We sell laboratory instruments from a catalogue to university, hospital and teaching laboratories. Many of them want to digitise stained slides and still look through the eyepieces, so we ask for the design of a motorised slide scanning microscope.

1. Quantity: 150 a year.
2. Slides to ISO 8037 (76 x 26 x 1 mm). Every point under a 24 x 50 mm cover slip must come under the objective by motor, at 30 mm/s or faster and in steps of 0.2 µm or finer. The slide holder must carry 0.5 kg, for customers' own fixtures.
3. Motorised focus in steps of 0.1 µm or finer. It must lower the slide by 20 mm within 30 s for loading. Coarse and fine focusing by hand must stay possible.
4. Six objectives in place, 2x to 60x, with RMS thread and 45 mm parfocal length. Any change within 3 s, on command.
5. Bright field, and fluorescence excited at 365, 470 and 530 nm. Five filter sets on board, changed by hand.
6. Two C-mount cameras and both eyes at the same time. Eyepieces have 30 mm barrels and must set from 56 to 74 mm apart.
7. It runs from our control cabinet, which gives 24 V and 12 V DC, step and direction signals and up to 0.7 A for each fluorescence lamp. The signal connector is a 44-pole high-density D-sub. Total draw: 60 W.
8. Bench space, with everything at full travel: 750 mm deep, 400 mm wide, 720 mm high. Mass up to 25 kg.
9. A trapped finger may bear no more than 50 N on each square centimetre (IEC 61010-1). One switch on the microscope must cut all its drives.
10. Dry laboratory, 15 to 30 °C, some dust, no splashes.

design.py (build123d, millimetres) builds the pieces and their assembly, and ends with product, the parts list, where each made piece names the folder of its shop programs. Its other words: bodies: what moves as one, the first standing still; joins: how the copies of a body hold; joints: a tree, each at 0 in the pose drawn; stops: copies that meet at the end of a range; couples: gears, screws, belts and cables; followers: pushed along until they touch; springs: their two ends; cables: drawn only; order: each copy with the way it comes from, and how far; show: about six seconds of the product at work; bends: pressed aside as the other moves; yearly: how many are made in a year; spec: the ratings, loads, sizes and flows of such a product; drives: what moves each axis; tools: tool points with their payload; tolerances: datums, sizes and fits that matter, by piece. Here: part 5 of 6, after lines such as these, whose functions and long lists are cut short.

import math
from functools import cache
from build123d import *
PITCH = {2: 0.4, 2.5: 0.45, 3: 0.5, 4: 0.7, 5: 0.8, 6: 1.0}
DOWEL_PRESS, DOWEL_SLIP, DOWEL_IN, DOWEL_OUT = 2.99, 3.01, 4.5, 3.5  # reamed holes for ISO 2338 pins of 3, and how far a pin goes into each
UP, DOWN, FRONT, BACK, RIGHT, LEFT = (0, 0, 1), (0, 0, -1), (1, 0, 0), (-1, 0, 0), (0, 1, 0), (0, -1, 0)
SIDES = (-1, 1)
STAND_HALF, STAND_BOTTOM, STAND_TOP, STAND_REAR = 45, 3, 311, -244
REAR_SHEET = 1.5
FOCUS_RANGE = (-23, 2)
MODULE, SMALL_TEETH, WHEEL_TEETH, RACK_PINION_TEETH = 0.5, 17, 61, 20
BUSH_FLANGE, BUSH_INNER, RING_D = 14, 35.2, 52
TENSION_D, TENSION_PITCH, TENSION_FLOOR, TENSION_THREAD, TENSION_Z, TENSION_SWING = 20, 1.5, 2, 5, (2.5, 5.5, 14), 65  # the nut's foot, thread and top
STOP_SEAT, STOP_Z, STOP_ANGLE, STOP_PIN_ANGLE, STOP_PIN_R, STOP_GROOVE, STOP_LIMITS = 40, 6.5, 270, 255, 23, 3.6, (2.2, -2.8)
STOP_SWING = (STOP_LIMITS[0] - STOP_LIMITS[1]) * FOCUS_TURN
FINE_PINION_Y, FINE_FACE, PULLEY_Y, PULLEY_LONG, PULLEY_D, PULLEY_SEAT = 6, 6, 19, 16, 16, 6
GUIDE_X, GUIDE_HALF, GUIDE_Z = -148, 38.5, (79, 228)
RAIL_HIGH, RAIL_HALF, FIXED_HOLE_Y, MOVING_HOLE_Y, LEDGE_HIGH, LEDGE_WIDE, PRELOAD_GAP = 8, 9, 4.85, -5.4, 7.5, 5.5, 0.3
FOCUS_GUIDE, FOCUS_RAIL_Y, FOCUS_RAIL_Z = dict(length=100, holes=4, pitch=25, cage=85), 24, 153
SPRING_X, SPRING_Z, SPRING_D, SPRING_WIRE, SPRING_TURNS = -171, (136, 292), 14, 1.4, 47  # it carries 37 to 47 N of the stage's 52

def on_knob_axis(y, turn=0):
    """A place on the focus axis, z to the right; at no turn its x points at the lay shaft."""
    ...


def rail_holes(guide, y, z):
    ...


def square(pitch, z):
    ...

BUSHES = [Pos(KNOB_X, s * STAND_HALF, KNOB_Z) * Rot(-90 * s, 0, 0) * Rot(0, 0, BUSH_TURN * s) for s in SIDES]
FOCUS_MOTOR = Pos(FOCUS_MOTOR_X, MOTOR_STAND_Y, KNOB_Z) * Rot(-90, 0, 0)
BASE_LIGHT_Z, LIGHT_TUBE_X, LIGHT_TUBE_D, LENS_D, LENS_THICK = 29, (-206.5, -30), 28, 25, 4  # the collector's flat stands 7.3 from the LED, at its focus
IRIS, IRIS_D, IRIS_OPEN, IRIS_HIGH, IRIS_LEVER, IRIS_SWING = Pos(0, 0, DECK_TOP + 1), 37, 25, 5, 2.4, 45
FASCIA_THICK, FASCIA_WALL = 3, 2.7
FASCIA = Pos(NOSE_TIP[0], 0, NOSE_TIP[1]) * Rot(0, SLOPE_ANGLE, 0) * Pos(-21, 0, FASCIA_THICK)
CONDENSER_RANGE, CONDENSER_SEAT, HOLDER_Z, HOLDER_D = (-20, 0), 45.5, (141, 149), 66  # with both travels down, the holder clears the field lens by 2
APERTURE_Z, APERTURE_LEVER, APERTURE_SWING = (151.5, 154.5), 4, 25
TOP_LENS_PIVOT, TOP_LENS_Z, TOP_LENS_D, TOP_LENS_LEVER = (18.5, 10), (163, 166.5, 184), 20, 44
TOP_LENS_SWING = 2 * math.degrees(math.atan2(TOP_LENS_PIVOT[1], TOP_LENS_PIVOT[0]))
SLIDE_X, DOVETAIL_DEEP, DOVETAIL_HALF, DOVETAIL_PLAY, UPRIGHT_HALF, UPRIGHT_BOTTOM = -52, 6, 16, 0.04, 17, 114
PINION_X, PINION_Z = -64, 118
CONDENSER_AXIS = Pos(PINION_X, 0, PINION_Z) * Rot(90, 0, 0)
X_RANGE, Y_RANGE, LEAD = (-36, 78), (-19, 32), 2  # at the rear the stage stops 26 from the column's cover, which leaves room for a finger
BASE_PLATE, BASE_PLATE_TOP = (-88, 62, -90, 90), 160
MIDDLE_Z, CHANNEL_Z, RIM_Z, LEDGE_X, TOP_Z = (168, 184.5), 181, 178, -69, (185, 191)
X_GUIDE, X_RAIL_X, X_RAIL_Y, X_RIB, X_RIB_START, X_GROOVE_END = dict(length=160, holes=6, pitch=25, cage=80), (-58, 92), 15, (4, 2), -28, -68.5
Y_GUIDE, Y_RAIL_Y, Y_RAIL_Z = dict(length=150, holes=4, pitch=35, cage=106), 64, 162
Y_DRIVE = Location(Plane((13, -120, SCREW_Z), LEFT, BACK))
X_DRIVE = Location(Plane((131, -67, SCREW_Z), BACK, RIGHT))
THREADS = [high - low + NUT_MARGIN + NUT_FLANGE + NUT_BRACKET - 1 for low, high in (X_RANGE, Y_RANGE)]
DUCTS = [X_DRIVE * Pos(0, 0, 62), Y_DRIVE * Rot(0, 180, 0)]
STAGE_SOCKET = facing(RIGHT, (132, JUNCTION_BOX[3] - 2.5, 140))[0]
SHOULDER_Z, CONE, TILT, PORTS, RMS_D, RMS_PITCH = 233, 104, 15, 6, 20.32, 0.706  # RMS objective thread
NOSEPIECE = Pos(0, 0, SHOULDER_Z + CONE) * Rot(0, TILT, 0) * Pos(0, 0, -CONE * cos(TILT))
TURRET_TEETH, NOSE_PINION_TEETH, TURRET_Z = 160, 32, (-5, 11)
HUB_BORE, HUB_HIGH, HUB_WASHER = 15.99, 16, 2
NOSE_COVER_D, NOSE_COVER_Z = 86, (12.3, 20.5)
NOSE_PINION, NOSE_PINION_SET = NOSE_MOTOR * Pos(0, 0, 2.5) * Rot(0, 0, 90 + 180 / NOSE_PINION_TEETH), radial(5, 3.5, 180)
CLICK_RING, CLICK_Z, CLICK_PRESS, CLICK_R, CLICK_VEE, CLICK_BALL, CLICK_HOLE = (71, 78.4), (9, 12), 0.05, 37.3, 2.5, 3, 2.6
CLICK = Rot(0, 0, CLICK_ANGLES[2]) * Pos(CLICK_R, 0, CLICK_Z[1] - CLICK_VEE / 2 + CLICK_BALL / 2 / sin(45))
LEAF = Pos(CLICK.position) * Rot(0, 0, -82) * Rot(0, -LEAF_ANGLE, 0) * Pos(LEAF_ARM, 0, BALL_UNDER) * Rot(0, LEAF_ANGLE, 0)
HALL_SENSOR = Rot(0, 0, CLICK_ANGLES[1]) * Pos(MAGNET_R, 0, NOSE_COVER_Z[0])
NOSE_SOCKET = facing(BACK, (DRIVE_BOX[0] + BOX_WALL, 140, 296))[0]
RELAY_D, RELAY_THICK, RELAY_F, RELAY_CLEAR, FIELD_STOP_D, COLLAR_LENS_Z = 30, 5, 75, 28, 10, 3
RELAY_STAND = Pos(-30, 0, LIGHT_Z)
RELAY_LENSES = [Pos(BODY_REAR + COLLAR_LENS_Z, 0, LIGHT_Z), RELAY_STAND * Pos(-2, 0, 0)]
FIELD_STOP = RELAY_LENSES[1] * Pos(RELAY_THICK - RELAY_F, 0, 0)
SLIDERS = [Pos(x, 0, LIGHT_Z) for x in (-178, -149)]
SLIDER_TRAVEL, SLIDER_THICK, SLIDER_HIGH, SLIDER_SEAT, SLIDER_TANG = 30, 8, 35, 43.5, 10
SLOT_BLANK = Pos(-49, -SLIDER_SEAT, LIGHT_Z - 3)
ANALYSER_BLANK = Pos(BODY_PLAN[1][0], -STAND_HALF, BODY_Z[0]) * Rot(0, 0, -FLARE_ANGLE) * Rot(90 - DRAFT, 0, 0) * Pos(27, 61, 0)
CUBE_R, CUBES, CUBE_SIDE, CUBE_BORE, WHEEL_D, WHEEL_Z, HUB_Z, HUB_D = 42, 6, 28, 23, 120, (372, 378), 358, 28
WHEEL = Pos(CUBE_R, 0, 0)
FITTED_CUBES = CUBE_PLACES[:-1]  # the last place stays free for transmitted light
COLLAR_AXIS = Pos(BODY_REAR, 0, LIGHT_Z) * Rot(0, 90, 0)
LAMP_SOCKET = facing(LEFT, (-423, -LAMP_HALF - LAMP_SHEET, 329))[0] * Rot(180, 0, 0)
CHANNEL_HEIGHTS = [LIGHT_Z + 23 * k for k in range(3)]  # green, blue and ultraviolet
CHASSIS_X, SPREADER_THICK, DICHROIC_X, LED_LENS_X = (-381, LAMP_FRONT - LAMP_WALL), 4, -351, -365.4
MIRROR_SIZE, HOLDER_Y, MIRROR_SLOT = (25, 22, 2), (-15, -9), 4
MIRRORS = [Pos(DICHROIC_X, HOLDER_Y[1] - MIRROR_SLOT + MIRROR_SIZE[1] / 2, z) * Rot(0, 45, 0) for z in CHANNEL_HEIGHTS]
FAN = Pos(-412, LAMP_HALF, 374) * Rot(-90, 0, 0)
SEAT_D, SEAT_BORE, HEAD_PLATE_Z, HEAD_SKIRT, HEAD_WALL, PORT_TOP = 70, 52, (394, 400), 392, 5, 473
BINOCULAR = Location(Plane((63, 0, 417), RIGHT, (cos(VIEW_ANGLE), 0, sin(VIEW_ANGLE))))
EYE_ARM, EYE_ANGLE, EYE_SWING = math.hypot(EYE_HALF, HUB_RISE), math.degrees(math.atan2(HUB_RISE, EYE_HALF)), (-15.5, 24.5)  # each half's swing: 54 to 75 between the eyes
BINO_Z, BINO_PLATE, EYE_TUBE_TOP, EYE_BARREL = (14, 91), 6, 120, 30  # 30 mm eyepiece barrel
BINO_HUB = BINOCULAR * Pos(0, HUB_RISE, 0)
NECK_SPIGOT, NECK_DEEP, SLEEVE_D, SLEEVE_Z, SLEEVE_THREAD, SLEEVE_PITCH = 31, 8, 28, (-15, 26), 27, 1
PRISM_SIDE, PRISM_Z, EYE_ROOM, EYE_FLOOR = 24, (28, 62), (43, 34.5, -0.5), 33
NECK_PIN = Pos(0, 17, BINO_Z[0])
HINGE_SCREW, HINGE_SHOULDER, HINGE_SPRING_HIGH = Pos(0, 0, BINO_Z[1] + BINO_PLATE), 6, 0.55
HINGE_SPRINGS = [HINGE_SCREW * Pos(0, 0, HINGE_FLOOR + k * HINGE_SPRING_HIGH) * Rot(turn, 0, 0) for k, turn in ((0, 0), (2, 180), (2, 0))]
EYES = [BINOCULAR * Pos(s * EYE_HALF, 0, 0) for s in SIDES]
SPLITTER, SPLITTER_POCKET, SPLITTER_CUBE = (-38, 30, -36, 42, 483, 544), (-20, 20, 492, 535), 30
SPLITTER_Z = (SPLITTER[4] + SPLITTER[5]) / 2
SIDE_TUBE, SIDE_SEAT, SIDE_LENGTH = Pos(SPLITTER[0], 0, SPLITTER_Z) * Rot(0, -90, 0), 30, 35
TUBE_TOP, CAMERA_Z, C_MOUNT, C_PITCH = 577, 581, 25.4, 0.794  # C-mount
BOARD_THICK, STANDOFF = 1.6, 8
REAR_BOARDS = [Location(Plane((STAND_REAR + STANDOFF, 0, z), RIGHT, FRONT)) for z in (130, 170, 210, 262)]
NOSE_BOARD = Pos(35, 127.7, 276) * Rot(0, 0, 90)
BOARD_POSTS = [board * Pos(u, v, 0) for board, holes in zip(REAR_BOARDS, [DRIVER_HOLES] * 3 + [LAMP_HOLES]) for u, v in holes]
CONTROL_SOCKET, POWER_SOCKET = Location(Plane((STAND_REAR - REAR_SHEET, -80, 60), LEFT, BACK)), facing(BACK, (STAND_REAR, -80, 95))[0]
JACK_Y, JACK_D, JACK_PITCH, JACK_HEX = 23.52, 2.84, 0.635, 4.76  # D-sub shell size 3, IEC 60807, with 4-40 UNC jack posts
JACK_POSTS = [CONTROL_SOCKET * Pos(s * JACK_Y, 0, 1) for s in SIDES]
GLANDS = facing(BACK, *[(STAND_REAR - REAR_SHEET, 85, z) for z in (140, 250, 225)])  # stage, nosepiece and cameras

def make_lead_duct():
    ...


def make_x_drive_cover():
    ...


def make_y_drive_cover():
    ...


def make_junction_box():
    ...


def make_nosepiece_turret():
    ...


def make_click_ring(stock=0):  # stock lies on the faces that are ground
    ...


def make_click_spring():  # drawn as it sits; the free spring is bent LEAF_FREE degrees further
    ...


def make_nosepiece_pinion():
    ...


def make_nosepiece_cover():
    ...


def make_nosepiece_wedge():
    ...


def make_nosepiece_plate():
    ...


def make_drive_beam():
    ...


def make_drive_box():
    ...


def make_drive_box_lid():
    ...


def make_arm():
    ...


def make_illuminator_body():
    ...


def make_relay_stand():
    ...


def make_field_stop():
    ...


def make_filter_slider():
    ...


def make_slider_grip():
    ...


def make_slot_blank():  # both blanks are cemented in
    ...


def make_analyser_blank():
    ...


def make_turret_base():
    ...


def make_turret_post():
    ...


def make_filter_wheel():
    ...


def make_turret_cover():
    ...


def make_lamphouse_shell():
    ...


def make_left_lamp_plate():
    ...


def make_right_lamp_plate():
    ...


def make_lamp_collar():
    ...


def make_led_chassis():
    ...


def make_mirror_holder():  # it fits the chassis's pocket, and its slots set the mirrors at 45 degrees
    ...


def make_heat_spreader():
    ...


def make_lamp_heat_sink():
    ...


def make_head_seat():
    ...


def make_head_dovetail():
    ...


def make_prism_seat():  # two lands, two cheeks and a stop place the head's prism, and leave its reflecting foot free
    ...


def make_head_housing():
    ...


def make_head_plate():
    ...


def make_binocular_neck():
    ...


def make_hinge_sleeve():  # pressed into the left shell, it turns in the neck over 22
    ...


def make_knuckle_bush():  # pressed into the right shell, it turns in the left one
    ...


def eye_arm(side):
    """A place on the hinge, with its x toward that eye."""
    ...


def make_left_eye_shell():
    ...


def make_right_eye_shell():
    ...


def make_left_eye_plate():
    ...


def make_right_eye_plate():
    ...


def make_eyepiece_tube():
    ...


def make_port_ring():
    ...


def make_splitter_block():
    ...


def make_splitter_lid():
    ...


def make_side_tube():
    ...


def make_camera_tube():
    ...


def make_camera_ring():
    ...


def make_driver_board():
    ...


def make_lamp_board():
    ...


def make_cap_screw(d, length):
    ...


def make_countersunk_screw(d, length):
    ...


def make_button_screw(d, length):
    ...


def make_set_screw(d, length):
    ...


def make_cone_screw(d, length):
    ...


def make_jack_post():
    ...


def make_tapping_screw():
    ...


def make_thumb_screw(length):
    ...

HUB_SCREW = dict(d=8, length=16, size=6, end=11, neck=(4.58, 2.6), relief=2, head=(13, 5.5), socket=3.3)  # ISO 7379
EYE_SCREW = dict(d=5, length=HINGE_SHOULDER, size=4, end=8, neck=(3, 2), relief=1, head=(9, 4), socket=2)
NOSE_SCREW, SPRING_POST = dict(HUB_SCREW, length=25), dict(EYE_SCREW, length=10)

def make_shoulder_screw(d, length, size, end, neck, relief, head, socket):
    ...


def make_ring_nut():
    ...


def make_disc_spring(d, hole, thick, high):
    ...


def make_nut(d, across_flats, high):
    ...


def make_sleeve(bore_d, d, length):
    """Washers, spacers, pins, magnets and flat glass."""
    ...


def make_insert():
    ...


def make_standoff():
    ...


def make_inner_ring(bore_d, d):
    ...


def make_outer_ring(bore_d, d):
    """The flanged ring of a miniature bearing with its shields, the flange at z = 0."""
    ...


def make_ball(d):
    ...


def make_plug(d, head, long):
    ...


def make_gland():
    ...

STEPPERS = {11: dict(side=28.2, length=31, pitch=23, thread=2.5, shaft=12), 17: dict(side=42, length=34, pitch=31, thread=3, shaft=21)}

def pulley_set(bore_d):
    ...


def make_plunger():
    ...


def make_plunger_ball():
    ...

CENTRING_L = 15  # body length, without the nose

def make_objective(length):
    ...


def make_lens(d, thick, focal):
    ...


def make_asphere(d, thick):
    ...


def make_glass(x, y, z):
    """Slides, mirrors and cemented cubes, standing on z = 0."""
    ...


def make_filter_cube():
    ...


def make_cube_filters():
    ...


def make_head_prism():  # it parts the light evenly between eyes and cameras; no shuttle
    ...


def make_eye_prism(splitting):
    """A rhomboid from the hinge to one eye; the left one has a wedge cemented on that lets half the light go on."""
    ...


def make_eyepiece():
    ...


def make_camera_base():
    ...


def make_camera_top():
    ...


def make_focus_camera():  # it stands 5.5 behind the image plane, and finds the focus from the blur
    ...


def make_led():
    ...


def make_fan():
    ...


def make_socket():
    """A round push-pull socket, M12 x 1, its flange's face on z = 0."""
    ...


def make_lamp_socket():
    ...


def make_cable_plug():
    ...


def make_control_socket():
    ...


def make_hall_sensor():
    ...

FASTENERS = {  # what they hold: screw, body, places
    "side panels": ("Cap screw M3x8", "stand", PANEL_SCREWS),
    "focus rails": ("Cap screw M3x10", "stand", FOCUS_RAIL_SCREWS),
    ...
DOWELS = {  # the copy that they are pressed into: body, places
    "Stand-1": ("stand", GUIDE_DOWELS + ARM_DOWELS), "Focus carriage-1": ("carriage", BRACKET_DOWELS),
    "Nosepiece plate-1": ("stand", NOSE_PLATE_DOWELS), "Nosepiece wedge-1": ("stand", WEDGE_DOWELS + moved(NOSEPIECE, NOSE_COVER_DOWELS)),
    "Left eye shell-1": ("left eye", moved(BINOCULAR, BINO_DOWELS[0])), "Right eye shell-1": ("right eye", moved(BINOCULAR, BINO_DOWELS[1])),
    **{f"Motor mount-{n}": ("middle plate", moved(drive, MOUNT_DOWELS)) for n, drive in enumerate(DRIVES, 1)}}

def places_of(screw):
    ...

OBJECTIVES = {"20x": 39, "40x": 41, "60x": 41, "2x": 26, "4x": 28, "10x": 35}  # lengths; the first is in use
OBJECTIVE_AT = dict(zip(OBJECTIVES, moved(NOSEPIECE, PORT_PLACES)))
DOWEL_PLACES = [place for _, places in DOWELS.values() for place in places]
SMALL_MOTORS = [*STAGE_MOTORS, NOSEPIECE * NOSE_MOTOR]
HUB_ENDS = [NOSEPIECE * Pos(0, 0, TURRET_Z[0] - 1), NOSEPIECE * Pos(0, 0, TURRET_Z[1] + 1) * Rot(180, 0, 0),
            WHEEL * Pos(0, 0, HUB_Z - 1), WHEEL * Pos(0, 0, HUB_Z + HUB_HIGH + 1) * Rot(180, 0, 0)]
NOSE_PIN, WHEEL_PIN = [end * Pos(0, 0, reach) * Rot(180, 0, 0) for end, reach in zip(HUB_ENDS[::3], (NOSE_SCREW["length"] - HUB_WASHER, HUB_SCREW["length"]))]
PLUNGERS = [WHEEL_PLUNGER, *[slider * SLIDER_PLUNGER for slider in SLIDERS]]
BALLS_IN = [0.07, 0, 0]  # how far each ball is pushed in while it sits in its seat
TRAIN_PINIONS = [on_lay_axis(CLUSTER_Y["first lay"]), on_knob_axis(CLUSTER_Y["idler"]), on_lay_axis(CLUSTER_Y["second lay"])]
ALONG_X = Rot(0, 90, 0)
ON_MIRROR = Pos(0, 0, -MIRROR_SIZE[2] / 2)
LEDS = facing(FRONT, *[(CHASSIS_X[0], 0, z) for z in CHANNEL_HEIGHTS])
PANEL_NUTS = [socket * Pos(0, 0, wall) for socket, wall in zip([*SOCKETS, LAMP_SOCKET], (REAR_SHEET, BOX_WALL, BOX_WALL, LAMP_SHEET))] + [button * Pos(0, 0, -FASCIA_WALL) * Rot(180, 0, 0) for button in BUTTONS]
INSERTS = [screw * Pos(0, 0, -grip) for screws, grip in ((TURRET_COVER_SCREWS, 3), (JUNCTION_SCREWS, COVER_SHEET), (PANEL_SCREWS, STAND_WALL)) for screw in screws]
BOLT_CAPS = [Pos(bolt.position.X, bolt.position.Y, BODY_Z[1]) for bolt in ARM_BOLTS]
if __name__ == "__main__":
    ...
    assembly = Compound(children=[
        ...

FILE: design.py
        *[duct * make_lead_duct() for duct in DUCTS],  # Lead duct
        Pos() * make_x_drive_cover(),  # X drive cover-1
        Pos() * make_y_drive_cover(),  # Y drive cover-1
        Pos() * make_junction_box(),  # Junction box-1
        NOSEPIECE * make_nosepiece_turret(),  # Nosepiece turret-1
        NOSEPIECE * make_nosepiece_cover(),  # Nosepiece cover-1
        NOSEPIECE * NOSE_PINION * make_nosepiece_pinion(),  # Nosepiece pinion-1
        NOSEPIECE * HALL_SENSOR * make_hall_sensor(),  # Nosepiece home sensor-1
        NOSEPIECE * Pos(0, 0, TURRET_Z[1] - NOSE_COVER_Z[0] - 2) * HALL_SENSOR * make_sleeve(0, 3, 2),  # Home magnet-1
        OBJECTIVE_AT["20x"] * make_objective(OBJECTIVES["20x"]),  # Objective 20x-1
        OBJECTIVE_AT["40x"] * make_objective(OBJECTIVES["40x"]),  # Objective 40x-1
        OBJECTIVE_AT["60x"] * make_objective(OBJECTIVES["60x"]),  # Objective 60x-1
        OBJECTIVE_AT["2x"] * make_objective(OBJECTIVES["2x"]),  # Objective 2x-1
        OBJECTIVE_AT["4x"] * make_objective(OBJECTIVES["4x"]),  # Objective 4x-1
        OBJECTIVE_AT["10x"] * make_objective(OBJECTIVES["10x"]),  # Objective 10x-1
        *[end * make_outer_ring(8, 16) for end in HUB_ENDS],  # Hub bearing outer ring
        *[end * make_inner_ring(8, 16) for end in HUB_ENDS],  # Hub bearing inner ring
        *[end * Pos(0, 0, 5) * make_sleeve(8.1, 10.4, 8) for end in HUB_ENDS[::2]],  # Hub spacer
        HUB_ENDS[0] * Pos(0, 0, -HUB_WASHER) * make_sleeve(8.1, 10.4, HUB_WASHER),  # Hub washer-1
        NOSE_PIN * make_shoulder_screw(**NOSE_SCREW),  # Turret screw-1
        WHEEL_PIN * make_shoulder_screw(**HUB_SCREW),  # Shoulder screw-1
        NOSEPIECE * make_click_ring(),  # Click ring-1
        NOSEPIECE * LEAF * make_click_spring(),  # Click spring-1
        NOSEPIECE * CLICK * make_ball(CLICK_BALL),  # Click ball-1
        *[plunger * make_plunger() for plunger in PLUNGERS],  # Ball plunger
        *[plunger * Pos(0, 0, -pushed) * make_plunger_ball() for plunger, pushed in zip(PLUNGERS, BALLS_IN)],  # Plunger ball
        Pos() * make_nosepiece_wedge(),  # Nosepiece wedge-1
        Pos() * make_nosepiece_plate(),  # Nosepiece plate-1
        Pos() * make_drive_beam(),  # Drive beam-1
        Pos() * make_drive_box(),  # Drive box-1
        Pos() * make_drive_box_lid(),  # Drive box lid-1
        Pos() * make_arm(),  # Arm-1
        Pos() * make_illuminator_body(),  # Illuminator body-1
        *[cap * make_plug(10, 13, 5) for cap in BOLT_CAPS],  # Bolt cap
        RELAY_STAND * make_relay_stand(),  # Relay stand-1
        FIELD_STOP * make_field_stop(),  # Field stop-1
        *[place * ALONG_X * make_lens(RELAY_D, RELAY_THICK, RELAY_F) for place in RELAY_LENSES],  # Relay lens
        *[slider * make_filter_slider() for slider in SLIDERS],  # Filter slider
        *[slider * make_slider_grip() for slider in SLIDERS],  # Slider grip
        *[slider * Pos(-2, SLIDER_TRAVEL, 0) * ALONG_X * make_sleeve(0, LENS_D, 3) for slider in SLIDERS],  # Neutral filter
        SLOT_BLANK * make_slot_blank(),  # Slot blank-1
        ANALYSER_BLANK * make_analyser_blank(),  # Analyser blank-1
        Pos() * make_turret_base(),  # Turret base-1
        WHEEL * make_turret_post(),  # Turret post-1
        WHEEL * make_filter_wheel(),  # Filter wheel-1
        *[WHEEL * cube * make_filter_cube() for cube in FITTED_CUBES],  # Filter cube
        *[WHEEL * cube * make_cube_filters() for cube in FITTED_CUBES],  # Filter cube mirror
        Pos() * make_turret_cover(),  # Turret cover-1
        *[place * make_insert() for place in INSERTS],  # Threaded insert
        COLLAR_AXIS * make_lamp_collar(),  # Lamp collar-1
        Pos() * make_lamphouse_shell(),  # Lamphouse shell-1
        Pos() * make_left_lamp_plate(),  # Left lamp plate-1
        Pos() * make_right_lamp_plate(),  # Right lamp plate-1
        Pos() * make_led_chassis(),  # LED chassis-1
        Pos() * make_heat_spreader(),  # Heat spreader-1
        Pos() * make_lamp_heat_sink(),  # Lamp heat sink-1
        LEDS[0] * make_led(),  # Green LED-1
        LEDS[1] * make_led(),  # Blue LED-1
        LEDS[2] * make_led(),  # Ultraviolet LED-1
        *[Pos(LED_LENS_X - 3.3, 0, z) * ALONG_X * make_asphere(20.4, 8) for z in CHANNEL_HEIGHTS],  # Collector lens
        Pos() * make_mirror_holder(),  # Mirror holder-1
        MIRRORS[0] * ON_MIRROR * make_glass(*MIRROR_SIZE),  # Long-pass mirror-1
        MIRRORS[1] * ON_MIRROR * make_glass(*MIRROR_SIZE),  # Short-pass mirror-1
        MIRRORS[2] * ON_MIRROR * make_glass(*MIRROR_SIZE),  # Ultraviolet mirror-1
        FAN * make_fan(),  # Fan-1
        LAMP_SOCKET * make_lamp_socket(),  # Lamp socket-1
        Pos() * make_head_seat(),  # Head seat-1
        Pos() * make_head_dovetail(),  # Head dovetail-1
        Pos(0, 0, HEAD_PLATE_Z[0] - 2) * make_lens(30, 6, 180),  # Tube lens-1
        Pos() * make_head_plate(),  # Head plate-1
        Pos() * make_prism_seat(),  # Prism seat-1
        Pos() * make_head_prism(),  # Head prism-1
        Pos() * make_head_housing(),  # Head housing-1
        BINO_HUB * make_binocular_neck(),  # Binocular neck-1
        BINO_HUB * NECK_PIN * Pos(0, 0, -5) * make_sleeve(0, 3, 8),  # Neck pin-1
        BINO_HUB * Pos(0, 0, -NECK_DEEP - 1) * make_sleeve(SLEEVE_D + 0.1, 35, 1),  # Neck shim-1
        BINO_HUB * Pos(0, 0, -NECK_DEEP - 2.2) * make_sleeve(SLEEVE_THREAD + 0.3, 35, 1.2),  # Neck washer-1
        BINO_HUB * Pos(0, 0, -NECK_DEEP - 6.2) * make_ring_nut(),  # Neck nut-1
        BINO_HUB * make_hinge_sleeve(),  # Hinge sleeve-1
        BINO_HUB * Pos(0, 0, SLEEVE_Z[0] + 3) * make_sleeve(0, PRISM_SIDE - 0.1, 35),  # Path glass-1
        BINO_HUB * make_knuckle_bush(),  # Knuckle bush-1
        BINOCULAR * make_left_eye_shell(),  # Left eye shell-1
        BINOCULAR * make_right_eye_shell(),  # Right eye shell-1
        BINOCULAR * eye_arm(-1) * Pos(0, 0, PRISM_Z[0]) * make_eye_prism(True),  # Left eye prism-1
        BINOCULAR * eye_arm(-1) * Pos(EYE_ARM, 0, PRISM_Z[0] + PRISM_SIDE) * make_glass(PRISM_SIDE, PRISM_SIDE, PRISM_SIDE),  # Compensator-1
        BINOCULAR * eye_arm(1) * Pos(0, 0, PRISM_Z[1]) * make_eye_prism(False),  # Right eye prism-1
        BINOCULAR * make_left_eye_plate(),  # Left eye plate-1
        BINOCULAR * make_right_eye_plate(),  # Right eye plate-1
        *[BINO_HUB * place * make_disc_spring(10, 5.2, 0.4, HINGE_SPRING_HIGH) for place in HINGE_SPRINGS],  # Hinge spring
        BINO_HUB * HINGE_SCREW * make_shoulder_screw(**EYE_SCREW),  # Hinge screw-1
        *[eye * make_eyepiece_tube() for eye in EYES],  # Eyepiece tube
        *[eye * make_eyepiece() for eye in EYES],  # Eyepiece
        Pos() * make_port_ring(),  # Port ring-1
        Pos() * make_splitter_block(),  # Splitter block-1
        Pos(0, 0, SPLITTER_Z - SPLITTER_CUBE / 2) * make_glass(SPLITTER_CUBE, SPLITTER_CUBE, SPLITTER_CUBE),  # Splitter cube-1
        Pos() * make_splitter_lid(),  # Splitter lid-1
        SIDE_TUBE * make_side_tube(),  # Side tube-1
        SIDE_TUBE * Pos(0, 0, SIDE_LENGTH) * make_focus_camera(),  # Focus camera-1
        Pos() * make_camera_tube(),  # Camera tube-1
        Pos() * make_camera_ring(),  # Camera ring-1
        Pos() * make_camera_base(),  # Camera base-1
        Pos() * make_camera_top(),  # Camera top-1
        *[place * make_driver_board() for place in (*REAR_BOARDS[:3], NOSE_BOARD)],  # Driver board
        REAR_BOARDS[3] * make_lamp_board(),  # Lamp board-1
        *[post * make_standoff() for post in BOARD_POSTS],  # Standoff
        CONTROL_SOCKET * make_control_socket(),  # Control socket-1

        POWER_SOCKET * make_socket(),  # Power socket-1
        STAGE_SOCKET * make_socket(),  # Stage socket-1
        NOSE_SOCKET * make_socket(),  # Nosepiece socket-1
        STAGE_SOCKET * make_cable_plug(),  # Stage plug-1
        NOSE_SOCKET * make_cable_plug(),  # Nosepiece plug-1
        *[nut * make_nut(12, 14, 2) for nut in PANEL_NUTS],  # Panel nut
        *[post * make_jack_post() for post in JACK_POSTS],  # Jack post
        *[post * Pos(0, 0, -1 - REAR_SHEET) * Rot(180, 0, 0) * make_nut(JACK_D, JACK_HEX, 1.6) for post in JACK_POSTS],  # Socket nut
        *[place * make_gland() for place in GLANDS],  # Cable gland
        *[place * Pos(0, 0, -REAR_SHEET) * Rot(180, 0, 0) * make_nut(12, 18, 6) for place in GLANDS],  # Gland nut
        *[place * Pos(0, 0, -DOWEL_IN) * make_sleeve(0, 3, DOWEL_IN + DOWEL_OUT) for place in DOWEL_PLACES],  # Dowel
        *[place * make_button_screw(3, 5) for place in places_of("Button screw M3x5")],  # Button screw M3x5
        *[place * make_button_screw(3, 6) for place in places_of("Button screw M3x6")],  # Button screw M3x6
        *[place * make_button_screw(3, 5) for place in places_of("Button screw with thread lock M3x5")],  # Button screw with thread lock M3x5
        *[place * make_button_screw(3, 8) for place in places_of("Button screw with thread lock M3x8")],  # Button screw with thread lock M3x8
        *[place * make_button_screw(4, 10) for place in places_of("Button screw with thread lock M4x10")],  # Button screw with thread lock M4x10
        *[place * make_cap_screw(2, 3) for place in places_of("Cap screw M2x3")],  # Cap screw M2x3
        *[place * make_cap_screw(2, 6) for place in places_of("Cap screw M2x6")],  # Cap screw M2x6
        *[place * make_cap_screw(2, 10) for place in places_of("Cap screw M2x10")],  # Cap screw M2x10
        *[place * make_cap_screw(2.5, 8) for place in places_of("Cap screw M2.5x8")],  # Cap screw M2.5x8
        *[place * make_cap_screw(2.5, 16) for place in places_of("Cap screw M2.5x16")],  # Cap screw M2.5x16
        *[place * make_cap_screw(2.5, 40) for place in places_of("Cap screw M2.5x40")],  # Cap screw M2.5x40
        *[place * make_cap_screw(3, 6) for place in places_of("Cap screw M3x6")],  # Cap screw M3x6
        *[place * make_cap_screw(3, 8) for place in places_of("Cap screw M3x8")],  # Cap screw M3x8
        *[place * make_cap_screw(3, 10) for place in places_of("Cap screw M3x10")],  # Cap screw M3x10
        *[place * make_cap_screw(3, 12) for place in places_of("Cap screw M3x12")],  # Cap screw M3x12
        *[place * make_cap_screw(3, 16) for place in places_of("Cap screw M3x16")],  # Cap screw M3x16
        *[place * make_cap_screw(4, 6) for place in places_of("Cap screw M4x6")],  # Cap screw M4x6
        *[place * make_cap_screw(4, 12) for place in places_of("Cap screw M4x12")],  # Cap screw M4x12
        *[place * make_cap_screw(4, 16) for place in places_of("Cap screw M4x16")],  # Cap screw M4x16
        *[place * make_cap_screw(4, 25) for place in places_of("Cap screw M4x25")],  # Cap screw M4x25
        *[place * make_cap_screw(4, 35) for place in places_of("Cap screw M4x35")],  # Cap screw M4x35
        *[place * make_cap_screw(5, 16) for place in places_of("Cap screw M5x16")],  # Cap screw M5x16
        *[place * make_countersunk_screw(3, 6) for place in places_of("Countersunk screw M3x6")],  # Countersunk screw M3x6
        *[place * make_countersunk_screw(3, 8) for place in places_of("Countersunk screw M3x8")],  # Countersunk screw M3x8
        *[place * make_countersunk_screw(3, 10) for place in places_of("Countersunk screw M3x10")],  # Countersunk screw M3x10
        *[place * make_countersunk_screw(3, 12) for place in places_of("Countersunk screw M3x12")],  # Countersunk screw M3x12
        *[place * make_countersunk_screw(3, 16) for place in places_of("Countersunk screw M3x16")],  # Countersunk screw M3x16
        *[place * make_countersunk_screw(3, 20) for place in places_of("Countersunk screw M3x20")],  # Countersunk screw M3x20
        *[place * make_countersunk_screw(4, 10) for place in places_of("Countersunk screw M4x10")],  # Countersunk screw M4x10
        *[place * make_countersunk_screw(4, 16) for place in places_of("Countersunk screw M4x16")],  # Countersunk screw M4x16
        *[place * make_set_screw(3, 3) for place in places_of("Set screw M3x3")],  # Set screw M3x3
        *[place * make_set_screw(3, 5) for place in places_of("Set screw M3x5")],  # Set screw M3x5
        *[place * make_set_screw(3, 6) for place in places_of("Set screw M3x6")],  # Set screw M3x6
        *[place * make_set_screw(3, 5) for place in places_of("Set screw with thread lock M3x5")],  # Set screw with thread lock M3x5
        *[place * make_set_screw(3, 8) for place in places_of("Set screw with thread lock M3x8")],  # Set screw with thread lock M3x8
        *[place * make_set_screw(3, 8) for place in places_of("Set screw M3x8")],  # Set screw M3x8
        *[place * make_set_screw(4, 10) for place in places_of("Set screw M4x10")],  # Set screw M4x10
        *[place * make_set_screw(4, 25) for place in places_of("Set screw with thread lock M4x25")],  # Set screw with thread lock M4x25
        *[place * make_cone_screw(4, 10) for place in places_of("Cone screw")],  # Cone screw
        *[place * make_tapping_screw() for place in places_of("Tapping screw")],  # Tapping screw
        *[place * make_thumb_screw(16) for place in places_of("Thumb screw")],  # Thumb screw
        *[place * make_thumb_screw(10) for place in places_of("Stop lever screw")],  # Stop lever screw
    ])


# ---------------------------------------------------------------- Product

ALLOY, CASTING, BRASS, STEEL, NYLON = "aluminium 6061-T6", "aluminium A356", "brass C360", "free-cutting steel 11SMnPb30", "PA12"
WHITE, BLACK, DARK = "#eeeeea paint", "#26282b anodised aluminium", "#26282b paint"
MADE = {
    (CASTING, WHITE): ["Stand", "Illuminator body", "Head housing"],
    (ALLOY, WHITE): ["Arm", "Filter door"],
    (ALLOY, BLACK): [
        "Bottom plate", "Focus guide base", "Spring hanger", "Focus carriage", "Stage bracket", "Coarse knob", "Fine dial", "Fine knob", "Motor stand", "LED sink", "Tube saddle", "Light tube", "Mirror stand", "Deck",
        "Iris ring", "Dimmer dial", "Condenser holder", "Condenser knob", "Stage base plate", "Stage middle plate", "Stage top plate", "Slide insert",
        "Motor mount", "End block", "X nut bracket", "Y nut bracket", "Nosepiece cover", "Nosepiece wedge", "Nosepiece plate", "Drive beam", "Relay stand", "Field stop", "Filter slider",
        "Turret base", "Turret post", "Filter wheel", "Lamp collar", "Left lamp plate", "Right lamp plate", "LED chassis", "Mirror holder", "Head seat", "Head dovetail", "Head plate",
        "Prism seat", "Binocular neck", "Left eye shell", "Right eye shell", "Left eye plate", "Right eye plate", "Eyepiece tube", "Port ring", "Splitter block", "Splitter lid", "Side tube", "Camera tube"],
    (ALLOY, "aluminium"): ["Camera ring"],
    ("aluminium 6063-T6", BLACK): ["Lamphouse shell", "Lamp heat sink"],
    ("aluminium 5052-H32", BLACK): ["Bay cover", "X drive cover", "Y drive cover"],
    ("steel DC01", WHITE): ["Rear cover"],
    ("stainless spring steel 301", "stainless steel"): ["Slide clip", "Click spring"],
    ("bearing steel 100Cr6", "hardened steel"): ["Click ring"],
    ("copper", "copper"): ["Heat spreader"],
    (BRASS, "brass"): ["Final wheel", "Train wheel", "Train pinion", "Fine pinion", "Condenser rack", "Nosepiece pinion"],
    (BRASS, "#1e1f21 blackened brass"): ["Coarse bush", "Fine bush", "Stop ring", "Focus rack", "Field lens housing", "Condenser block", "Condenser sleeve", "Nosepiece turret", "Hinge sleeve", "Knuckle bush"],
    ("phosphor bronze", "bronze"): ["Coarse shaft"],
    (STEEL, "bright steel"): ["Condenser pinion"],
    ("stainless steel 303", "stainless steel"): ["Fine shaft", "Lay shaft", "Tension nut"],
    (NYLON, "#14235f paint"): ["Left panel", "Right panel"],
    (NYLON, WHITE): ["Turret cover"],
    (NYLON, DARK): ["Gear cover", "Fascia", "Junction box", "Drive box", "Drive box lid", "Slider grip", "Slot blank", "Analyser blank"],
    (NYLON, "white plastic"): ["Gear cradle", "Lead duct"],
    ("FR4", "green"): ["Driver board", "Lamp board"]}
SCREW_STANDARDS = {"Cap": "ISO4762", "Countersunk": "ISO10642", "Button": "ISO7380", "Set": "ISO4026"}


def bought(name, material, finish, grams, *threads, **more):
    return {"bought": name, "material": material, "finish": finish, "grams": grams, **({"threads": list(threads)} if threads else {}), **more}


def thread(male, d, pitch, z0, z1, place=Pos()):
    return {"male": male, "d": d, "pitch": pitch, "from": list((place * Pos(0, 0, z0)).position), "to": list((place * Pos(0, 0, z1)).position)}


MORE = {"Slide clip": {"flexible": True}, "Click spring": {"flexible": True},
        "Coarse bush": {"threads": [thread(False, TENSION_D, TENSION_PITCH, TENSION_THREAD, BUSH_FLANGE)]}, "Tension nut": {"threads": [thread(True, TENSION_D, TENSION_PITCH, *TENSION_Z[1:])]}}


def tappings(places, size, z0, z1):
    return [thread(False, size, PITCH[size], z0, z1, place) for place in places]


def glass(name, grams):
    return bought(name, "glass", "clear", grams)


def guide(name, size):
    length = size["length"]
    sold = f"crossed-roller guide size 3, {length} long, with a cage of {size['cage']} and end stops"  # drilled to order
    return {f"{name} guide fixed rail": bought(sold, "bearing steel", "bright steel", 0.45 * length),
            f"{name} guide moving rail": bought(sold, "bearing steel", "bright steel", 0.43 * length, *tappings(rail_holes(size, MOVING_HOLE_Y, RAIL_HIGH), 3, 0, -RAIL_HIGH))}


def stepper(names, frame, torque, amps, grams):
    size = STEPPERS[frame]
    sold = f"NEMA stepper motor {frame}, {size['side']} x {size['length']}, round shaft 5, {torque} N m, {amps} A"
    return {names[0]: bought(sold, "steel", "blackened steel", grams - 5, *tappings(square(size["pitch"], 0), size["thread"], 0, -4.5)),
            names[1]: bought(sold, "steel", "bright steel", 5)}


def ball_screw(axis, length):
    sold = f"ground ball screw and preloaded nut 8 x {LEAD}, thread {length} long, 1.3 kN"
    return {f"{axis} ball screw": bought(sold, "bearing steel", "bright steel", 0.39 * length + 6, thread(True, 6, 0.75, -17, -12)),
            f"{axis} ball nut": bought(sold, "bearing steel", "grey steel", 19)}


def bearing(name, sold, grams):
    return {f"{name} bearing {part} ring": bought(sold, "bearing steel", "bright steel", share * grams) for part, share in (("outer", 0.7), ("inner", 0.3))}


def thrust(name, sold, grams):
    return {f"{name} thrust {part}": bought(sold, "bearing steel", "bright steel", share * grams) for part, share in (("bearing", 0.6), ("washer", 0.4))}


def led(colour):
    return bought(f"{colour} power LED on a 20 mm star, 3.3 V 3 W", "aluminium", "aluminium", 1.6)


SWITCH_SOLD = "subminiature microswitch with lever, 13 x 6, 3 A, works 6.8 +-1.5 from its holes"
PLUNGER_SOLD = "ball plunger M4 x 9, slot, steel, 4 to 9 N"
CENTRING_SOLD = "spring plunger M4 x 15, pin, slot, steel, 4 to 12 N"
CONDENSER_SOLD = "swing-out achromatic condenser for 2x to 100x, NA 0.9 and f 12, NA 0.2 and f 45 with the top lens out, click stops, lever iris, ring dovetail"
SOCKETS_SOLD = {"Power": "2 poles, key A, 60 V 8 A", "Stage": "14 poles, key G, 60 V 3 A", "Nosepiece": "7 poles, key B, 60 V 4 A"}  # no plug fits another's socket
IRIS_SOLD = f"iris diaphragm {IRIS_D} x {IRIS_HIGH}, opening 1 to {IRIS_OPEN}, with lever"
ENCODER_SOLD = "rotary encoder 12 mm, 24 detents, M7 bush"
CUBE_SOLD = "fluorescence filter cube with dovetail, dichroic mirror, exciter and emitter, 23 clear"
CAMERA_SOLD = "cooled scientific USB camera, C-mount, 12 V 8 W"
BOUGHT = {
    "Foot": {"bought": "FOOT 18x3"},
    "Power switch": {"bought": "SWITCH rocker"},
    "Dowel": {"bought": "ISO2338 3x8"},
    "Stop pin": {"bought": "ISO2338 3x16"},
    "Tension lever": {"bought": "ISO2338 3x30"},
    "Focus stop pin": {"bought": "ISO2338 3x14"},
    "Click ball": {"bought": "BALL 3"},
    "Neck pin": {"bought": "ISO2338 3x8"},
    "Clip washer": {"bought": "ISO7089 M2"},
    "Cable gland": {"bought": "GLAND M12"},
    "Gland nut": {"bought": "ISO4035 M12x1.5"},
    "Clutch nut": {"bought": "ISO4035 M8x0.75"},  # with thread lock; it sets the springs before the knob's screw is tightened
    "Bearing nut": {"bought": "ISO4035 M6x0.75"},  # with thread lock
    "Home magnet": {"bought": "MAGNET 3x2"},
    "Threaded insert": {"bought": "INSERT M3x4"},
    "Tapping screw": {"bought": "TAPPING 2.9x9.5"},
    **{name: {"bought": f"{SCREW_STANDARDS[name.split()[0]]} {name.split()[-1]}"} for name, _, _ in FASTENERS.values() if name.split()[0] in SCREW_STANDARDS},
    "Thumb screw": bought("knurled thumb screw M4 x 16", "stainless steel", "stainless steel", 6, thread(True, 4, 0.7, 0, -16)),
    "Stop lever screw": bought("knurled thumb screw M4 x 10", "steel", "blackened steel", 5.5, thread(True, 4, 0.7, 0, -10)),
    "Cone screw": bought("set screw with cone point, ISO 4027, M4 x 10", "alloy steel", "blackened steel", 0.7, thread(True, 4, 0.7, 0, -8.2)),
    "Jack post": bought("D-sub jack post 4-40 UNC, hexagon 4.76", "brass", "nickel", 0.9, thread(True, JACK_D, JACK_PITCH, 0, -6.4), thread(False, JACK_D, JACK_PITCH, 0.8, 4.8)),
    "Socket nut": bought("small hexagon nut 4-40 UNC", "steel", "zinc steel", 0.2, thread(False, JACK_D, JACK_PITCH, 0, 1.6)),
    "Shoulder screw": bought("shoulder screw 8 x 16, M6, ISO 7379, 12.9", "alloy steel", "blackened steel", 13.5, thread(True, 6, 1, -2.6, -11)),  # its head clamps the inner rings; with thread lock
    "Turret screw": bought("shoulder screw 8 x 25, M6, ISO 7379, 12.9", "alloy steel", "blackened steel", 17, thread(True, 6, 1, -2.6, -11)),  # likewise; its shoulder goes 5 into the cover
    "Spring post": bought("shoulder screw 5 x 10, M4, 12.9", "alloy steel", "blackened steel", 4, thread(True, 4, 0.7, -2, -8)),
    "Counter spring": bought(f"extension spring {SPRING_WIRE} x {SPRING_D}, {SPRING_TURNS} turns, hooks, 90 long when free, 0.42 N/mm, initial tension 8 N", "spring steel", "zinc steel", 23),
    "Hinge screw": bought("shoulder screw 5 x 6, M4, 12.9", "alloy steel", "blackened steel", 3.4, thread(True, 4, 0.7, -2, -8)),  # with thread lock
    "Neck nut": bought("slotted ring or lock nut M27x1, 6 slots, 35 x 4", "brass", "nickel", 12, thread(False, SLEEVE_THREAD, SLEEVE_PITCH, 0, 4)),  # with thread lock
    "Neck washer": bought("wave washer 27.3 x 35, 3 high when free, 100 N at 1.2", "spring steel", "bright steel", 1.4, flexible=True),
    "Neck shim": bought("shim ring DIN 988 28 x 35 x 1", "steel", "bright steel", 2.7),
    "Standoff": bought("brass pillar M3 x 8, tapped through", "brass", "brass", 1.4, thread(False, 3, 0.5, 0, -STANDOFF)),
    "Panel nut": bought("thin panel nut M12x1, hexagon 14, 2 thick, brass", "brass", "nickel", 1, thread(False, 12, 1, 0, 2)),
    "Encoder nut": bought("thin panel nut M7x0.75, hexagon 10, 2 thick, brass", "brass", "nickel", 0.8, thread(False, 7, 0.75, 0, 2)),
    "Tension spring": bought("disc spring DIN 2093 B, 16 x 8.2 x 0.6, 410 N, 1.05 high when free", "spring steel", "grey steel", 0.7),
    "Clutch lining": bought("friction washer 12.2 x 28 x 1, clutch lining, friction 0.3", "phenolic laminate", "brown plastic", 0.8),
    "Hinge spring": bought("disc spring DIN 2093 B, 10 x 5.2 x 0.4, 209 N, 0.7 high when free", "spring steel", "grey steel", 0.18),
    "Drag washer": bought("wave washer 7.2 x 13, 1.4 high when free, 40 N at 0.6", "spring steel", "blackened steel", 0.2, flexible=True),
    "Bearing shim": bought("shim ring DIN 988 6 x 8 x 0.3", "steel", "bright steel", 0.05),
    "Bearing spacer": bought("ground spacer ring 6.1 x 8 x 2", "steel", "bright steel", 0.3),  # both kinds are picked by length, to preload their pair of bearings
    "Hub spacer": bought("ground spacer ring 8.1 x 10.4 x 8", "steel", "bright steel", 2),
    "Hub washer": bought("ground spacer ring 8.1 x 10.4 x 2", "steel", "bright steel", 0.5),
    "Side plug": bought("hole plug 6", "PA6", "white plastic", 0.2),
    "Bolt cap": bought("hole plug 10", "PA6", "white plastic", 0.5),
    **guide("Focus", FOCUS_GUIDE), **guide("X", X_GUIDE), **guide("Y", Y_GUIDE),
    **stepper(("Focus motor", "Focus motor rotor"), 17, 0.26, 1.2, 220), **stepper(("Stepper motor", "Stepper rotor"), 11, 0.06, 0.67, 110),
    **ball_screw("X", THREADS[0]), **ball_screw("Y", THREADS[1]),
    **bearing("Screw", "flanged ball bearing F686ZZ, 6 x 13 x 5", 3), **bearing("Hub", "flanged ball bearing F688ZZ, 8 x 16 x 5", 4.5),
    **thrust("Clutch", "thrust ball bearing F12-21M, 12 x 21 x 5", 6), **thrust("Knob", "thrust ball bearing F8-16M, 8 x 16 x 5", 4),
    "Coupling": bought("flexible clamp coupling 16 x 16, bores 5 and 4", "aluminium", "aluminium", 7),
    "Motor pulley": bought("timing pulley GT2, 20 teeth, bore 5", "aluminium", "aluminium", 6, *tappings([pulley_set(5)], 3, 0, 5.5)),
    "Fine pulley": bought("timing pulley GT2, 20 teeth, bore 6", "aluminium", "aluminium", 5, *tappings([pulley_set(PULLEY_SEAT)], 3, 0, 5)),
    "Focus belt": bought("timing belt GT2, 6 wide, endless, 210 long, 105 teeth", "rubber", "black rubber", 1.5, flexible=True),
    "Limit switch": bought(SWITCH_SOLD, "PBT", "black plastic", 0.5),
    "Limit switch lever": bought(SWITCH_SOLD, "stainless steel 301", "stainless steel", 0.1, flexible=True),
    "Ball plunger": bought(PLUNGER_SOLD, "mild steel", "blackened steel", 0.7, thread(True, 4, 0.7, -9, 0)),  # set with thread lock
    "Plunger ball": bought(PLUNGER_SOLD, "hardened steel", "hardened steel", 0.06),
    "Field iris": bought(IRIS_SOLD, "aluminium", BLACK, 6), "Field iris lever": bought(IRIS_SOLD, "aluminium", BLACK, 2),
    "Nosepiece home sensor": bought("Hall proximity switch M4, 5 to 24 V", "brass", "nickel", 1, thread(True, 4, 0.7, 0, 10)),  # set with thread lock
    **{f"Objective {power}": bought(f"long working distance objective {power}, RMS thread, 45 parfocal", "brass", "chrome", 2.4 * length, thread(True, RMS_D, RMS_PITCH, 0, 4.5)) for power, length in OBJECTIVES.items()},
    "Condenser": bought(CONDENSER_SOLD, "aluminium", BLACK, 100), "Condenser top lens": bought(CONDENSER_SOLD, "aluminium", BLACK, 20), "Condenser iris": bought(CONDENSER_SOLD, "aluminium", BLACK, 5),
    "Centring plunger": bought(CENTRING_SOLD, "mild steel", "blackened steel", 0.92, thread(True, 4, 0.7, -CENTRING_L, 0)), "Centring plunger pin": bought(CENTRING_SOLD, "hardened steel", "hardened steel", 0.049),
    "Eyepiece": bought("widefield eyepiece 10x/22, 30 mm barrel, with dioptre ring and eyecup", "aluminium", BLACK, 105),
    "Base collector": glass("aspheric condenser lens 25 x 14, f 16, back focus 7.3", 9), "Diffuser": glass("ground glass diffuser 32 x 2, 220 grit", 4),
    "Relay lens": glass(f"plano-convex lens {RELAY_D}, f {RELAY_F}, N-BK7, coated for 350 to 700 nm", 6), "Field lens": glass("plano-convex lens 36, f 160", 8), "Collector lens": glass("aspheric collector lens 20.4 x 8, f 16", 4),
    "Tube lens": glass("tube lens 30, f 180", 11), "Base mirror": glass("front-surface mirror 34 x 26 x 2", 4.5),
    "Ultraviolet mirror": glass("front-surface mirror for ultraviolet, 25 x 22 x 2", 2.7),  # it sends 365 nm down
    "Short-pass mirror": glass("dichroic mirror 25 x 22 x 2, short-pass 425 nm", 2.7),  # it passes 365, and sends 470 down
    "Long-pass mirror": glass("dichroic mirror 25 x 22 x 2, long-pass 505 nm", 2.7),  # it passes 530, and sends both others forward
    "Neutral filter": glass("neutral density filter 25 x 3", 3.7), "Splitter cube": glass("beam splitter cube 30", 68),
    "Head prism": glass("trinocular prism, 30 degrees", 170), "Left eye prism": glass("beam splitting rhomboid prism 24", 71), "Right eye prism": glass("rhomboid prism 24", 54),
    "Compensator": glass("plane-parallel glass block 24", 35),  # with it both eyes look through the same length of glass
    "Path glass": glass("plane-parallel glass rod 24 x 35", 39),  # it moves the image out to the eyepieces' field stops
    "Specimen slide": {**glass("microscope slide ISO 8037, 76 x 26 x 1", 5), "prop": True},
    "Filter cube": bought(CUBE_SOLD, "aluminium", BLACK, 34), "Filter cube mirror": glass(CUBE_SOLD, 4),
    "Camera base": bought(CAMERA_SOLD, "aluminium", BLACK, 330, thread(False, C_MOUNT, C_PITCH, CAMERA_Z, CAMERA_Z + 6)),
    "Camera top": bought(CAMERA_SOLD, "aluminium", "#e4e4e2 paint", 380),
    "Focus camera": bought("USB camera 29 x 29, C-mount, 12 V 2 W", "aluminium", BLACK, 55, thread(False, C_MOUNT, C_PITCH, 0, 6)),
    "White LED": led("white"), "Green LED": led("green"), "Blue LED": led("blue"), "Ultraviolet LED": led("ultraviolet"),
    "Fan": bought("fan 60 x 15, 12 V 1 W", "PBT", "black plastic", 30, *tappings(square(50, 0), 3, 0, -15)),
    "Dimmer encoder": bought(ENCODER_SOLD, "zinc", "nickel", 4, thread(True, 7, 0.75, -FASCIA_WALL, 2.6)), "Dimmer encoder shaft": bought(ENCODER_SOLD, "aluminium", "aluminium", 0.8),
    "Push button": bought("panel push button 12 mm, 24 V 0.5 A", "aluminium", "dark grey plastic", 5, thread(True, 12, 1, 0, -8)),
    **{f"{name} socket": bought(f"push-pull panel socket M12, {sold}", "brass", "nickel", 8, thread(True, 12, 1, 0, 7)) for name, sold in SOCKETS_SOLD.items()},
    "Lamp socket": bought("push-pull panel socket M12, front mounted, 8 poles, 60 V 2 A", "brass", "nickel", 9, thread(True, 12, 1, 0, 9)),
    **{f"{name} plug": bought(f"push-pull cable plug, {SOCKETS_SOLD[name]}", "brass", "nickel", 14) for name in ("Stage", "Nosepiece")},
    "Control socket": bought("D-sub panel socket, high density, 44 poles", "steel", "nickel", 10)}


def copies(name, *numbers):
    return [f"{name}-{n}" for n in numbers]


def one(*names):
    return [f"{name}-1" for name in names]


def screws(group):
    """The copies in a group of fasteners, each with its place."""
    name, _, places = FASTENERS[group]
    groups = list(FASTENERS)
    before = sum(len(FASTENERS[g][2]) for g in groups[:groups.index(group)] if FASTENERS[g][0] == name)
    return {f"{name}-{before + k + 1}": place for k, place in enumerate(places)}


def dowels(piece):
    """The copies that are pressed into a piece, each with its place."""
    return {f"Dowel-{n}": place for n, place in enumerate(DOWEL_PLACES, 1) if place in DOWELS[piece][1]}


def point(place, *at):
    return [round(v, 3) for v in (place * Pos(*at or (0, 0, 0))).position]


def way(place, sign=1):
    return [round(sign * v, 5) for v in place.z_axis.direction]


COMBINERS = one("Long-pass mirror", "Short-pass mirror", "Ultraviolet mirror")
BALLS = copies("Plunger ball", 1, 2, 3)
BODIES = {
    "stand": one("Stand"),
    "carriage": one("Focus carriage", "Stage bracket", "Focus rack", "Condenser block", "Condenser sleeve", "Drag washer", "Stage base plate", "Y ball nut", "Y nut bracket", "Spring post")
    + copies("Focus guide moving rail", 1, 2) + copies("Y guide fixed rail", 1, 2),
    "middle plate": one("Stage middle plate", "X drive cover", "Y drive cover", "Junction box", "Stage socket", "Stage plug") + copies("Y guide moving rail", 1, 2) + copies("X guide fixed rail", 1, 2)
    + [copy for name in ("Motor mount", "End block", "Stepper motor") for copy in copies(name, 1, 2)] + copies("Screw bearing outer ring", *range(1, 7))
    + copies("Limit switch", 3, 4, 5, 6) + copies("Limit switch lever", 3, 4, 5, 6) + ["Panel nut-2"] + copies("Lead duct", 1, 2) + copies("Threaded insert", 3, 4),
    "top plate": one("Stage top plate", "Slide insert", "Slide clip", "Clip washer", "Specimen slide", "X ball nut", "X nut bracket") + copies("X guide moving rail", 1, 2),
    **{f"{axis.lower()} screw": one(f"{axis} ball screw") + [f"{name}-{n}" for name in ("Stepper rotor", "Coupling", "Bearing spacer", "Bearing shim", "Bearing nut")]
       + copies("Screw bearing inner ring", 3 * n - 2, 3 * n - 1, 3 * n) for n, axis in ((1, "X"), (2, "Y"))},
    "coarse shaft": one("Coarse shaft", "Final wheel", "Clutch lining", "Clutch thrust washer", "Knob thrust washer", "Clutch nut", "Coarse knob"),
    "tension": one("Tension nut", "Tension lever"),
    "stop ring": one("Stop ring", "Focus stop pin"),
    **{name: [f"Train pinion-{n}", f"Train wheel-{n}"] for n, name in enumerate(("first lay", "idler", "second lay"), 1)},
    "fine shaft": one("Fine shaft", "Fine pinion", "Fine pulley", "Fine knob", "Fine dial"),
    "focus rotor": one("Focus motor rotor", "Motor pulley"),
    "condenser": one("Condenser holder", "Condenser rack", "Stop pin", "Condenser", "Centring plunger", "Centring plunger pin"),
    "aperture iris": one("Condenser iris"),
    "top lens": one("Condenser top lens"),
    "click": one("Click ball"),
    "condenser pinion": one("Condenser pinion", "Condenser knob"),
    "nosepiece": one("Nosepiece turret", "Click ring", "Home magnet", *[f"Objective {power}" for power in OBJECTIVES]) + copies("Hub bearing outer ring", 1, 2),
    "nosepiece rotor": ["Stepper rotor-3", "Nosepiece pinion-1"],
    "filter wheel": one("Filter wheel") + copies("Hub bearing outer ring", 3, 4) + copies("Filter cube", *range(1, CUBES)) + copies("Filter cube mirror", *range(1, CUBES)),
    **{f"{name} slider": [f"Filter slider-{n}", f"Slider grip-{n}", f"Neutral filter-{n}"] for n, name in enumerate(("rear", "front"), 1)},
    **{f"detent {n}": [ball] for n, ball in enumerate(BALLS, 1)},
    "left eye": one("Left eye shell", "Hinge sleeve", "Path glass", "Neck washer", "Neck nut", "Left eye prism", "Compensator", "Left eye plate", "Eyepiece tube", "Eyepiece"),
    "right eye": one("Right eye shell", "Knuckle bush", "Right eye prism", "Right eye plate", "Hinge screw") + copies("Hinge spring", 1, 2, 3) + ["Eyepiece tube-2", "Eyepiece-2"],
    "iris ring": one("Iris ring", "Field iris lever"),
    "dimmer": one("Dimmer encoder shaft", "Dimmer dial")}
for group, (_, body, _) in FASTENERS.items():
    BODIES[body] += screws(group)
for piece, (body, _) in DOWELS.items():
    BODIES[body] += dowels(piece)

JOINS = [
    *[[f"Foot-{n}", "Stand-1", "glue"] for n in range(1, 5)],
    ["Power switch-1", "Left panel-1", "snap"], *[[plug, "Stand-1", "press"] for plug in copies("Side plug", 1, 2, 3)], ["Filter door-1", "Stand-1", "glue"],
    *[[dowel, piece, "press"] for piece in DOWELS for dowel in dowels(piece)],
    *[[f"Train wheel-{n}", f"Train pinion-{n}", "press"] for n in (1, 2, 3)],
    ["Fine pulley-1", "Fine pinion-1", "press"], ["Tension lever-1", "Tension nut-1", "press"], ["Focus stop pin-1", "Stop ring-1", "press"], ["Stop pin-1", "Condenser holder-1", "press"],
    ["White LED-1", "LED sink-1", "glue"], ["Base mirror-1", "Mirror stand-1", "glue"], ["Field lens-1", "Field lens housing-1", "glue"], ["Field iris-1", "Field lens housing-1", "glue"],
    ["Base collector-1", "Tube saddle-1", "glue"], ["Diffuser-1", "Deck-1", "glue"], ["Relay lens-1", "Lamp collar-1", "glue"], ["Relay lens-2", "Relay stand-1", "glue"],
    ["Clutch nut-1", "Coarse shaft-1", "glue"],  # its thread lock
    ["Specimen slide-1", "Slide insert-1", "rests"],
    *[[f"Coupling-{n}", shaft, "clamp"] for n, axis in ((1, "X"), (2, "Y")) for shaft in (f"Stepper rotor-{n}", f"{axis} ball screw-1")],
    *[[f"Screw bearing outer ring-{n}", seat, "press"] for n, seat in enumerate([f"{name}-{k}" for k in (1, 2) for name in ("Motor mount", "Motor mount", "End block")], 1)],
    *[[f"Hub bearing outer ring-{n}", hub, "press"] for n, hub in enumerate(one("Nosepiece turret") * 2 + one("Filter wheel") * 2, 1)],
    ["Home magnet-1", "Nosepiece turret-1", "glue"], ["Click ring-1", "Nosepiece turret-1", "press"], ["Click ball-1", "Click spring-1", "glue"],
    *[[f"Bolt cap-{n}", "Illuminator body-1", "press"] for n in range(1, 5)],
    *[[f"{name}-{n}", f"Filter slider-{n}", "glue"] for name in ("Slider grip", "Neutral filter") for n in (1, 2)],
    *[[blank, "Illuminator body-1", "glue"] for blank in one("Slot blank", "Analyser blank")],
    *[[f"Threaded insert-{n}", boss, "press"] for n, boss in enumerate([copy for copy in one("Turret cover", "Junction box", "Left panel", "Right panel") for _ in SIDES], 1)],  # melted in
    *[[lamp, "Heat spreader-1", "glue"] for lamp in one("Green LED", "Blue LED", "Ultraviolet LED")],
    *[[lens, "LED chassis-1", "glue"] for lens in copies("Collector lens", 1, 2, 3)], *[[mirror, "Mirror holder-1", "glue"] for mirror in COMBINERS],
    ["Tube lens-1", "Head dovetail-1", "glue"], ["Head prism-1", "Prism seat-1", "glue"],
    ["Neck pin-1", "Binocular neck-1", "press"], ["Neck shim-1", "Binocular neck-1", "glue"],  # the wave washer rubs on steel
    ["Hinge sleeve-1", "Left eye shell-1", "press"], ["Knuckle bush-1", "Right eye shell-1", "press"], ["Path glass-1", "Hinge sleeve-1", "glue"], ["Compensator-1", "Left eye prism-1", "glue"],
    *[join for n, side in enumerate(("Left", "Right"), 1) for join in ([f"{side} eye prism-1", f"{side} eye shell-1", "glue"], [f"Eyepiece tube-{n}", f"{side} eye plate-1", "glue"])],
    ["Splitter cube-1", "Splitter block-1", "glue"],
    *[[f"{name} plug-1", f"{name} socket-1", "press"] for name in ("Stage", "Nosepiece")]]  # the plugs latch, and let go when the sleeve is pulled


def hinge(name, on, moves, place, **more):
    return {"name": name, "type": "hinge", "on": on, "moves": moves, "at": point(place), "axis": way(place), **more}


def slide(name, on, moves, at, axis, span, **more):
    return {"name": name, "type": "slide", "on": on, "moves": moves, "at": list(at), "axis": list(axis), "range": list(span), **more}


CONDENSER_FEED = math.pi * MODULE * SMALL_TEETH / 360
JOINTS = [
    slide("focus", "stand", "carriage", (GUIDE_X - RAIL_HIGH / 2, 0, FOCUS_RAIL_Z), UP, FOCUS_RANGE),
    slide("stage y", "carriage", "middle plate", (sum(BASE_PLATE[:2]) / 2, 0, Y_RAIL_Z + RAIL_HIGH / 2), FRONT, Y_RANGE),
    slide("stage x", "middle plate", "top plate", (sum(X_RAIL_X) / 2, X_RAIL_Y, TOP_Z[0] - RAIL_HIGH / 2), RIGHT, X_RANGE),
    hinge("x screw", "middle plate", "x screw", X_DRIVE), hinge("y screw", "middle plate", "y screw", Y_DRIVE),
    hinge("coarse knob", "stand", "coarse shaft", on_knob_axis(-STAND_HALF)),
    *[hinge(name, "stand", name, place) for name, place in zip(("first lay", "idler", "second lay"), TRAIN_PINIONS)],
    hinge("fine knob", "stand", "fine shaft", on_knob_axis(STAND_HALF)), hinge("focus rotor", "stand", "focus rotor", FOCUS_MOTOR),
    hinge("nosepiece", "stand", "nosepiece", NOSEPIECE, range=[-180, 180]), hinge("nosepiece rotor", "stand", "nosepiece rotor", SMALL_MOTORS[2]),
    hinge("filter wheel", "stand", "filter wheel", WHEEL * Pos(0, 0, HUB_Z), holds_by=[BALLS[0], "Filter wheel-1"]),
    slide("condenser", "carriage", "condenser", (SLIDE_X, 0, PINION_Z), UP, CONDENSER_RANGE),
    hinge("condenser knob", "carriage", "condenser pinion", CONDENSER_AXIS, range=[end / CONDENSER_FEED for end in CONDENSER_RANGE], holds_by=["Drag washer-1", "Condenser knob-1"]),
    *[slide(f"{name} slider", "stand", f"{name} slider", point(SLIDERS[n]), LEFT, (0, SLIDER_TRAVEL), holds_by=[BALLS[n + 1], f"Filter slider-{n + 1}"]) for n, name in enumerate(("rear", "front"))],
    *[slide(f"detent {n}", "stand", f"detent {n}", point(plunger), way(plunger, -1), (-pushed, 0.8 - pushed)) for n, (plunger, pushed) in enumerate(zip(PLUNGERS, BALLS_IN), 1)],
    hinge("left eye", "stand", "left eye", BINO_HUB * Pos(0, 0, BINO_Z[0] + 3) * Rot(180, 0, 0), range=list(EYE_SWING), holds_by=["Neck washer-1", "Neck shim-1"]),
    hinge("right eye", "left eye", "right eye", BINO_HUB * Pos(0, 0, BINO_Z[1]), range=[2 * end for end in EYE_SWING], holds_by=["Hinge spring-1", "Left eye plate-1"]),
    hinge("click", "stand", "click", NOSEPIECE * LEAF * Rot(-90, 0, 0), range=[0, 2], flexes="Click spring-1"),
    {**hinge("tension", "stand", "tension", BUSHES[0] * Pos(0, 0, TENSION_Z[1]), range=[-TENSION_SWING, 0], holds_by=["Tension spring-1", "Tension nut-1"]), "type": "screw", "pitch": TENSION_PITCH},
    hinge("focus stop", "stand", "stop ring", BUSHES[0] * Pos(0, 0, STOP_Z), range=[0, STOP_SWING], after={"focus": STOP_LIMITS[1] - 1}, holds_by=[*screws("stop lever"), "Coarse bush-1"]),
    hinge("top lens", "condenser", "top lens", Pos(*TOP_LENS_PIVOT, TOP_LENS_Z[0]), range=[-TOP_LENS_SWING, 0], holds_by=one("Condenser top lens", "Condenser")),
    hinge("aperture iris", "condenser", "aperture iris", Pos(0, 0, APERTURE_Z[0]), range=[-APERTURE_SWING, APERTURE_SWING]),
    hinge("field iris", "stand", "iris ring", IRIS, range=[-IRIS_SWING, IRIS_SWING]), hinge("dimmer", "stand", "dimmer", FASCIA)]

STOPS = [
    *[{"joint": "focus", "at": end, "between": ["Focus carriage-1", stop]} for end, stop in zip(FOCUS_RANGE, screws("focus stops"))],
    *[{"joint": f"stage {axis}", "at": end, "between": pair} for n, axis, span in ((1, "x", X_RANGE), (2, "y", Y_RANGE))
      for end, pair in zip(span, ([next(iter(screws(f"{axis} nut"))), f"Motor mount-{n}"], [f"{axis.upper()} nut bracket-1", f"End block-{n}"]))],
    *[{"joint": "left eye", "at": end, "between": ["Left eye shell-1", "Neck pin-1"]} for end in EYE_SWING],
    *[{"joint": "right eye", "at": 2 * end, "between": ["Right eye plate-1", "Left eye plate-1"]} for end in EYE_SWING],
    *[{"joint": "field iris", "at": side * IRIS_SWING, "between": ["Field iris lever-1", "Field lens housing-1"]} for side in SIDES],
    *[{"joint": "aperture iris", "at": side * APERTURE_SWING, "between": one("Condenser iris", "Condenser")} for side in SIDES],
    *[{"joint": "top lens", "at": end, "between": one("Condenser top lens", "Condenser")} for end in (-TOP_LENS_SWING, 0)],
    *[{"joint": "tension", "at": end, "between": one("Tension lever", "Coarse bush")} for end in (-TENSION_SWING, 0)],
    *[{"joint": "focus stop", "at": end, "between": one("Focus stop pin", "Coarse bush")} for end in (0, STOP_SWING)],
    {"joint": "condenser", "at": CONDENSER_RANGE[0], "between": ["Stop pin-1", "Condenser block-1"]},
    {"joint": "condenser", "at": CONDENSER_RANGE[1], "between": ["Condenser holder-1", "Stage base plate-1"]},
    *[{"joint": f"{name} slider", "at": end, "between": [copy, "Illuminator body-1"]} for n, name in enumerate(("rear", "front"), 1)
      for end, copy in ((0, f"Slider grip-{n}"), (SLIDER_TRAVEL, *screws(f"{name} slider")))]]

STAGE_RATIO, NOSE_RATIO = WHEEL_TEETH / SMALL_TEETH, TURRET_TEETH / NOSE_PINION_TEETH
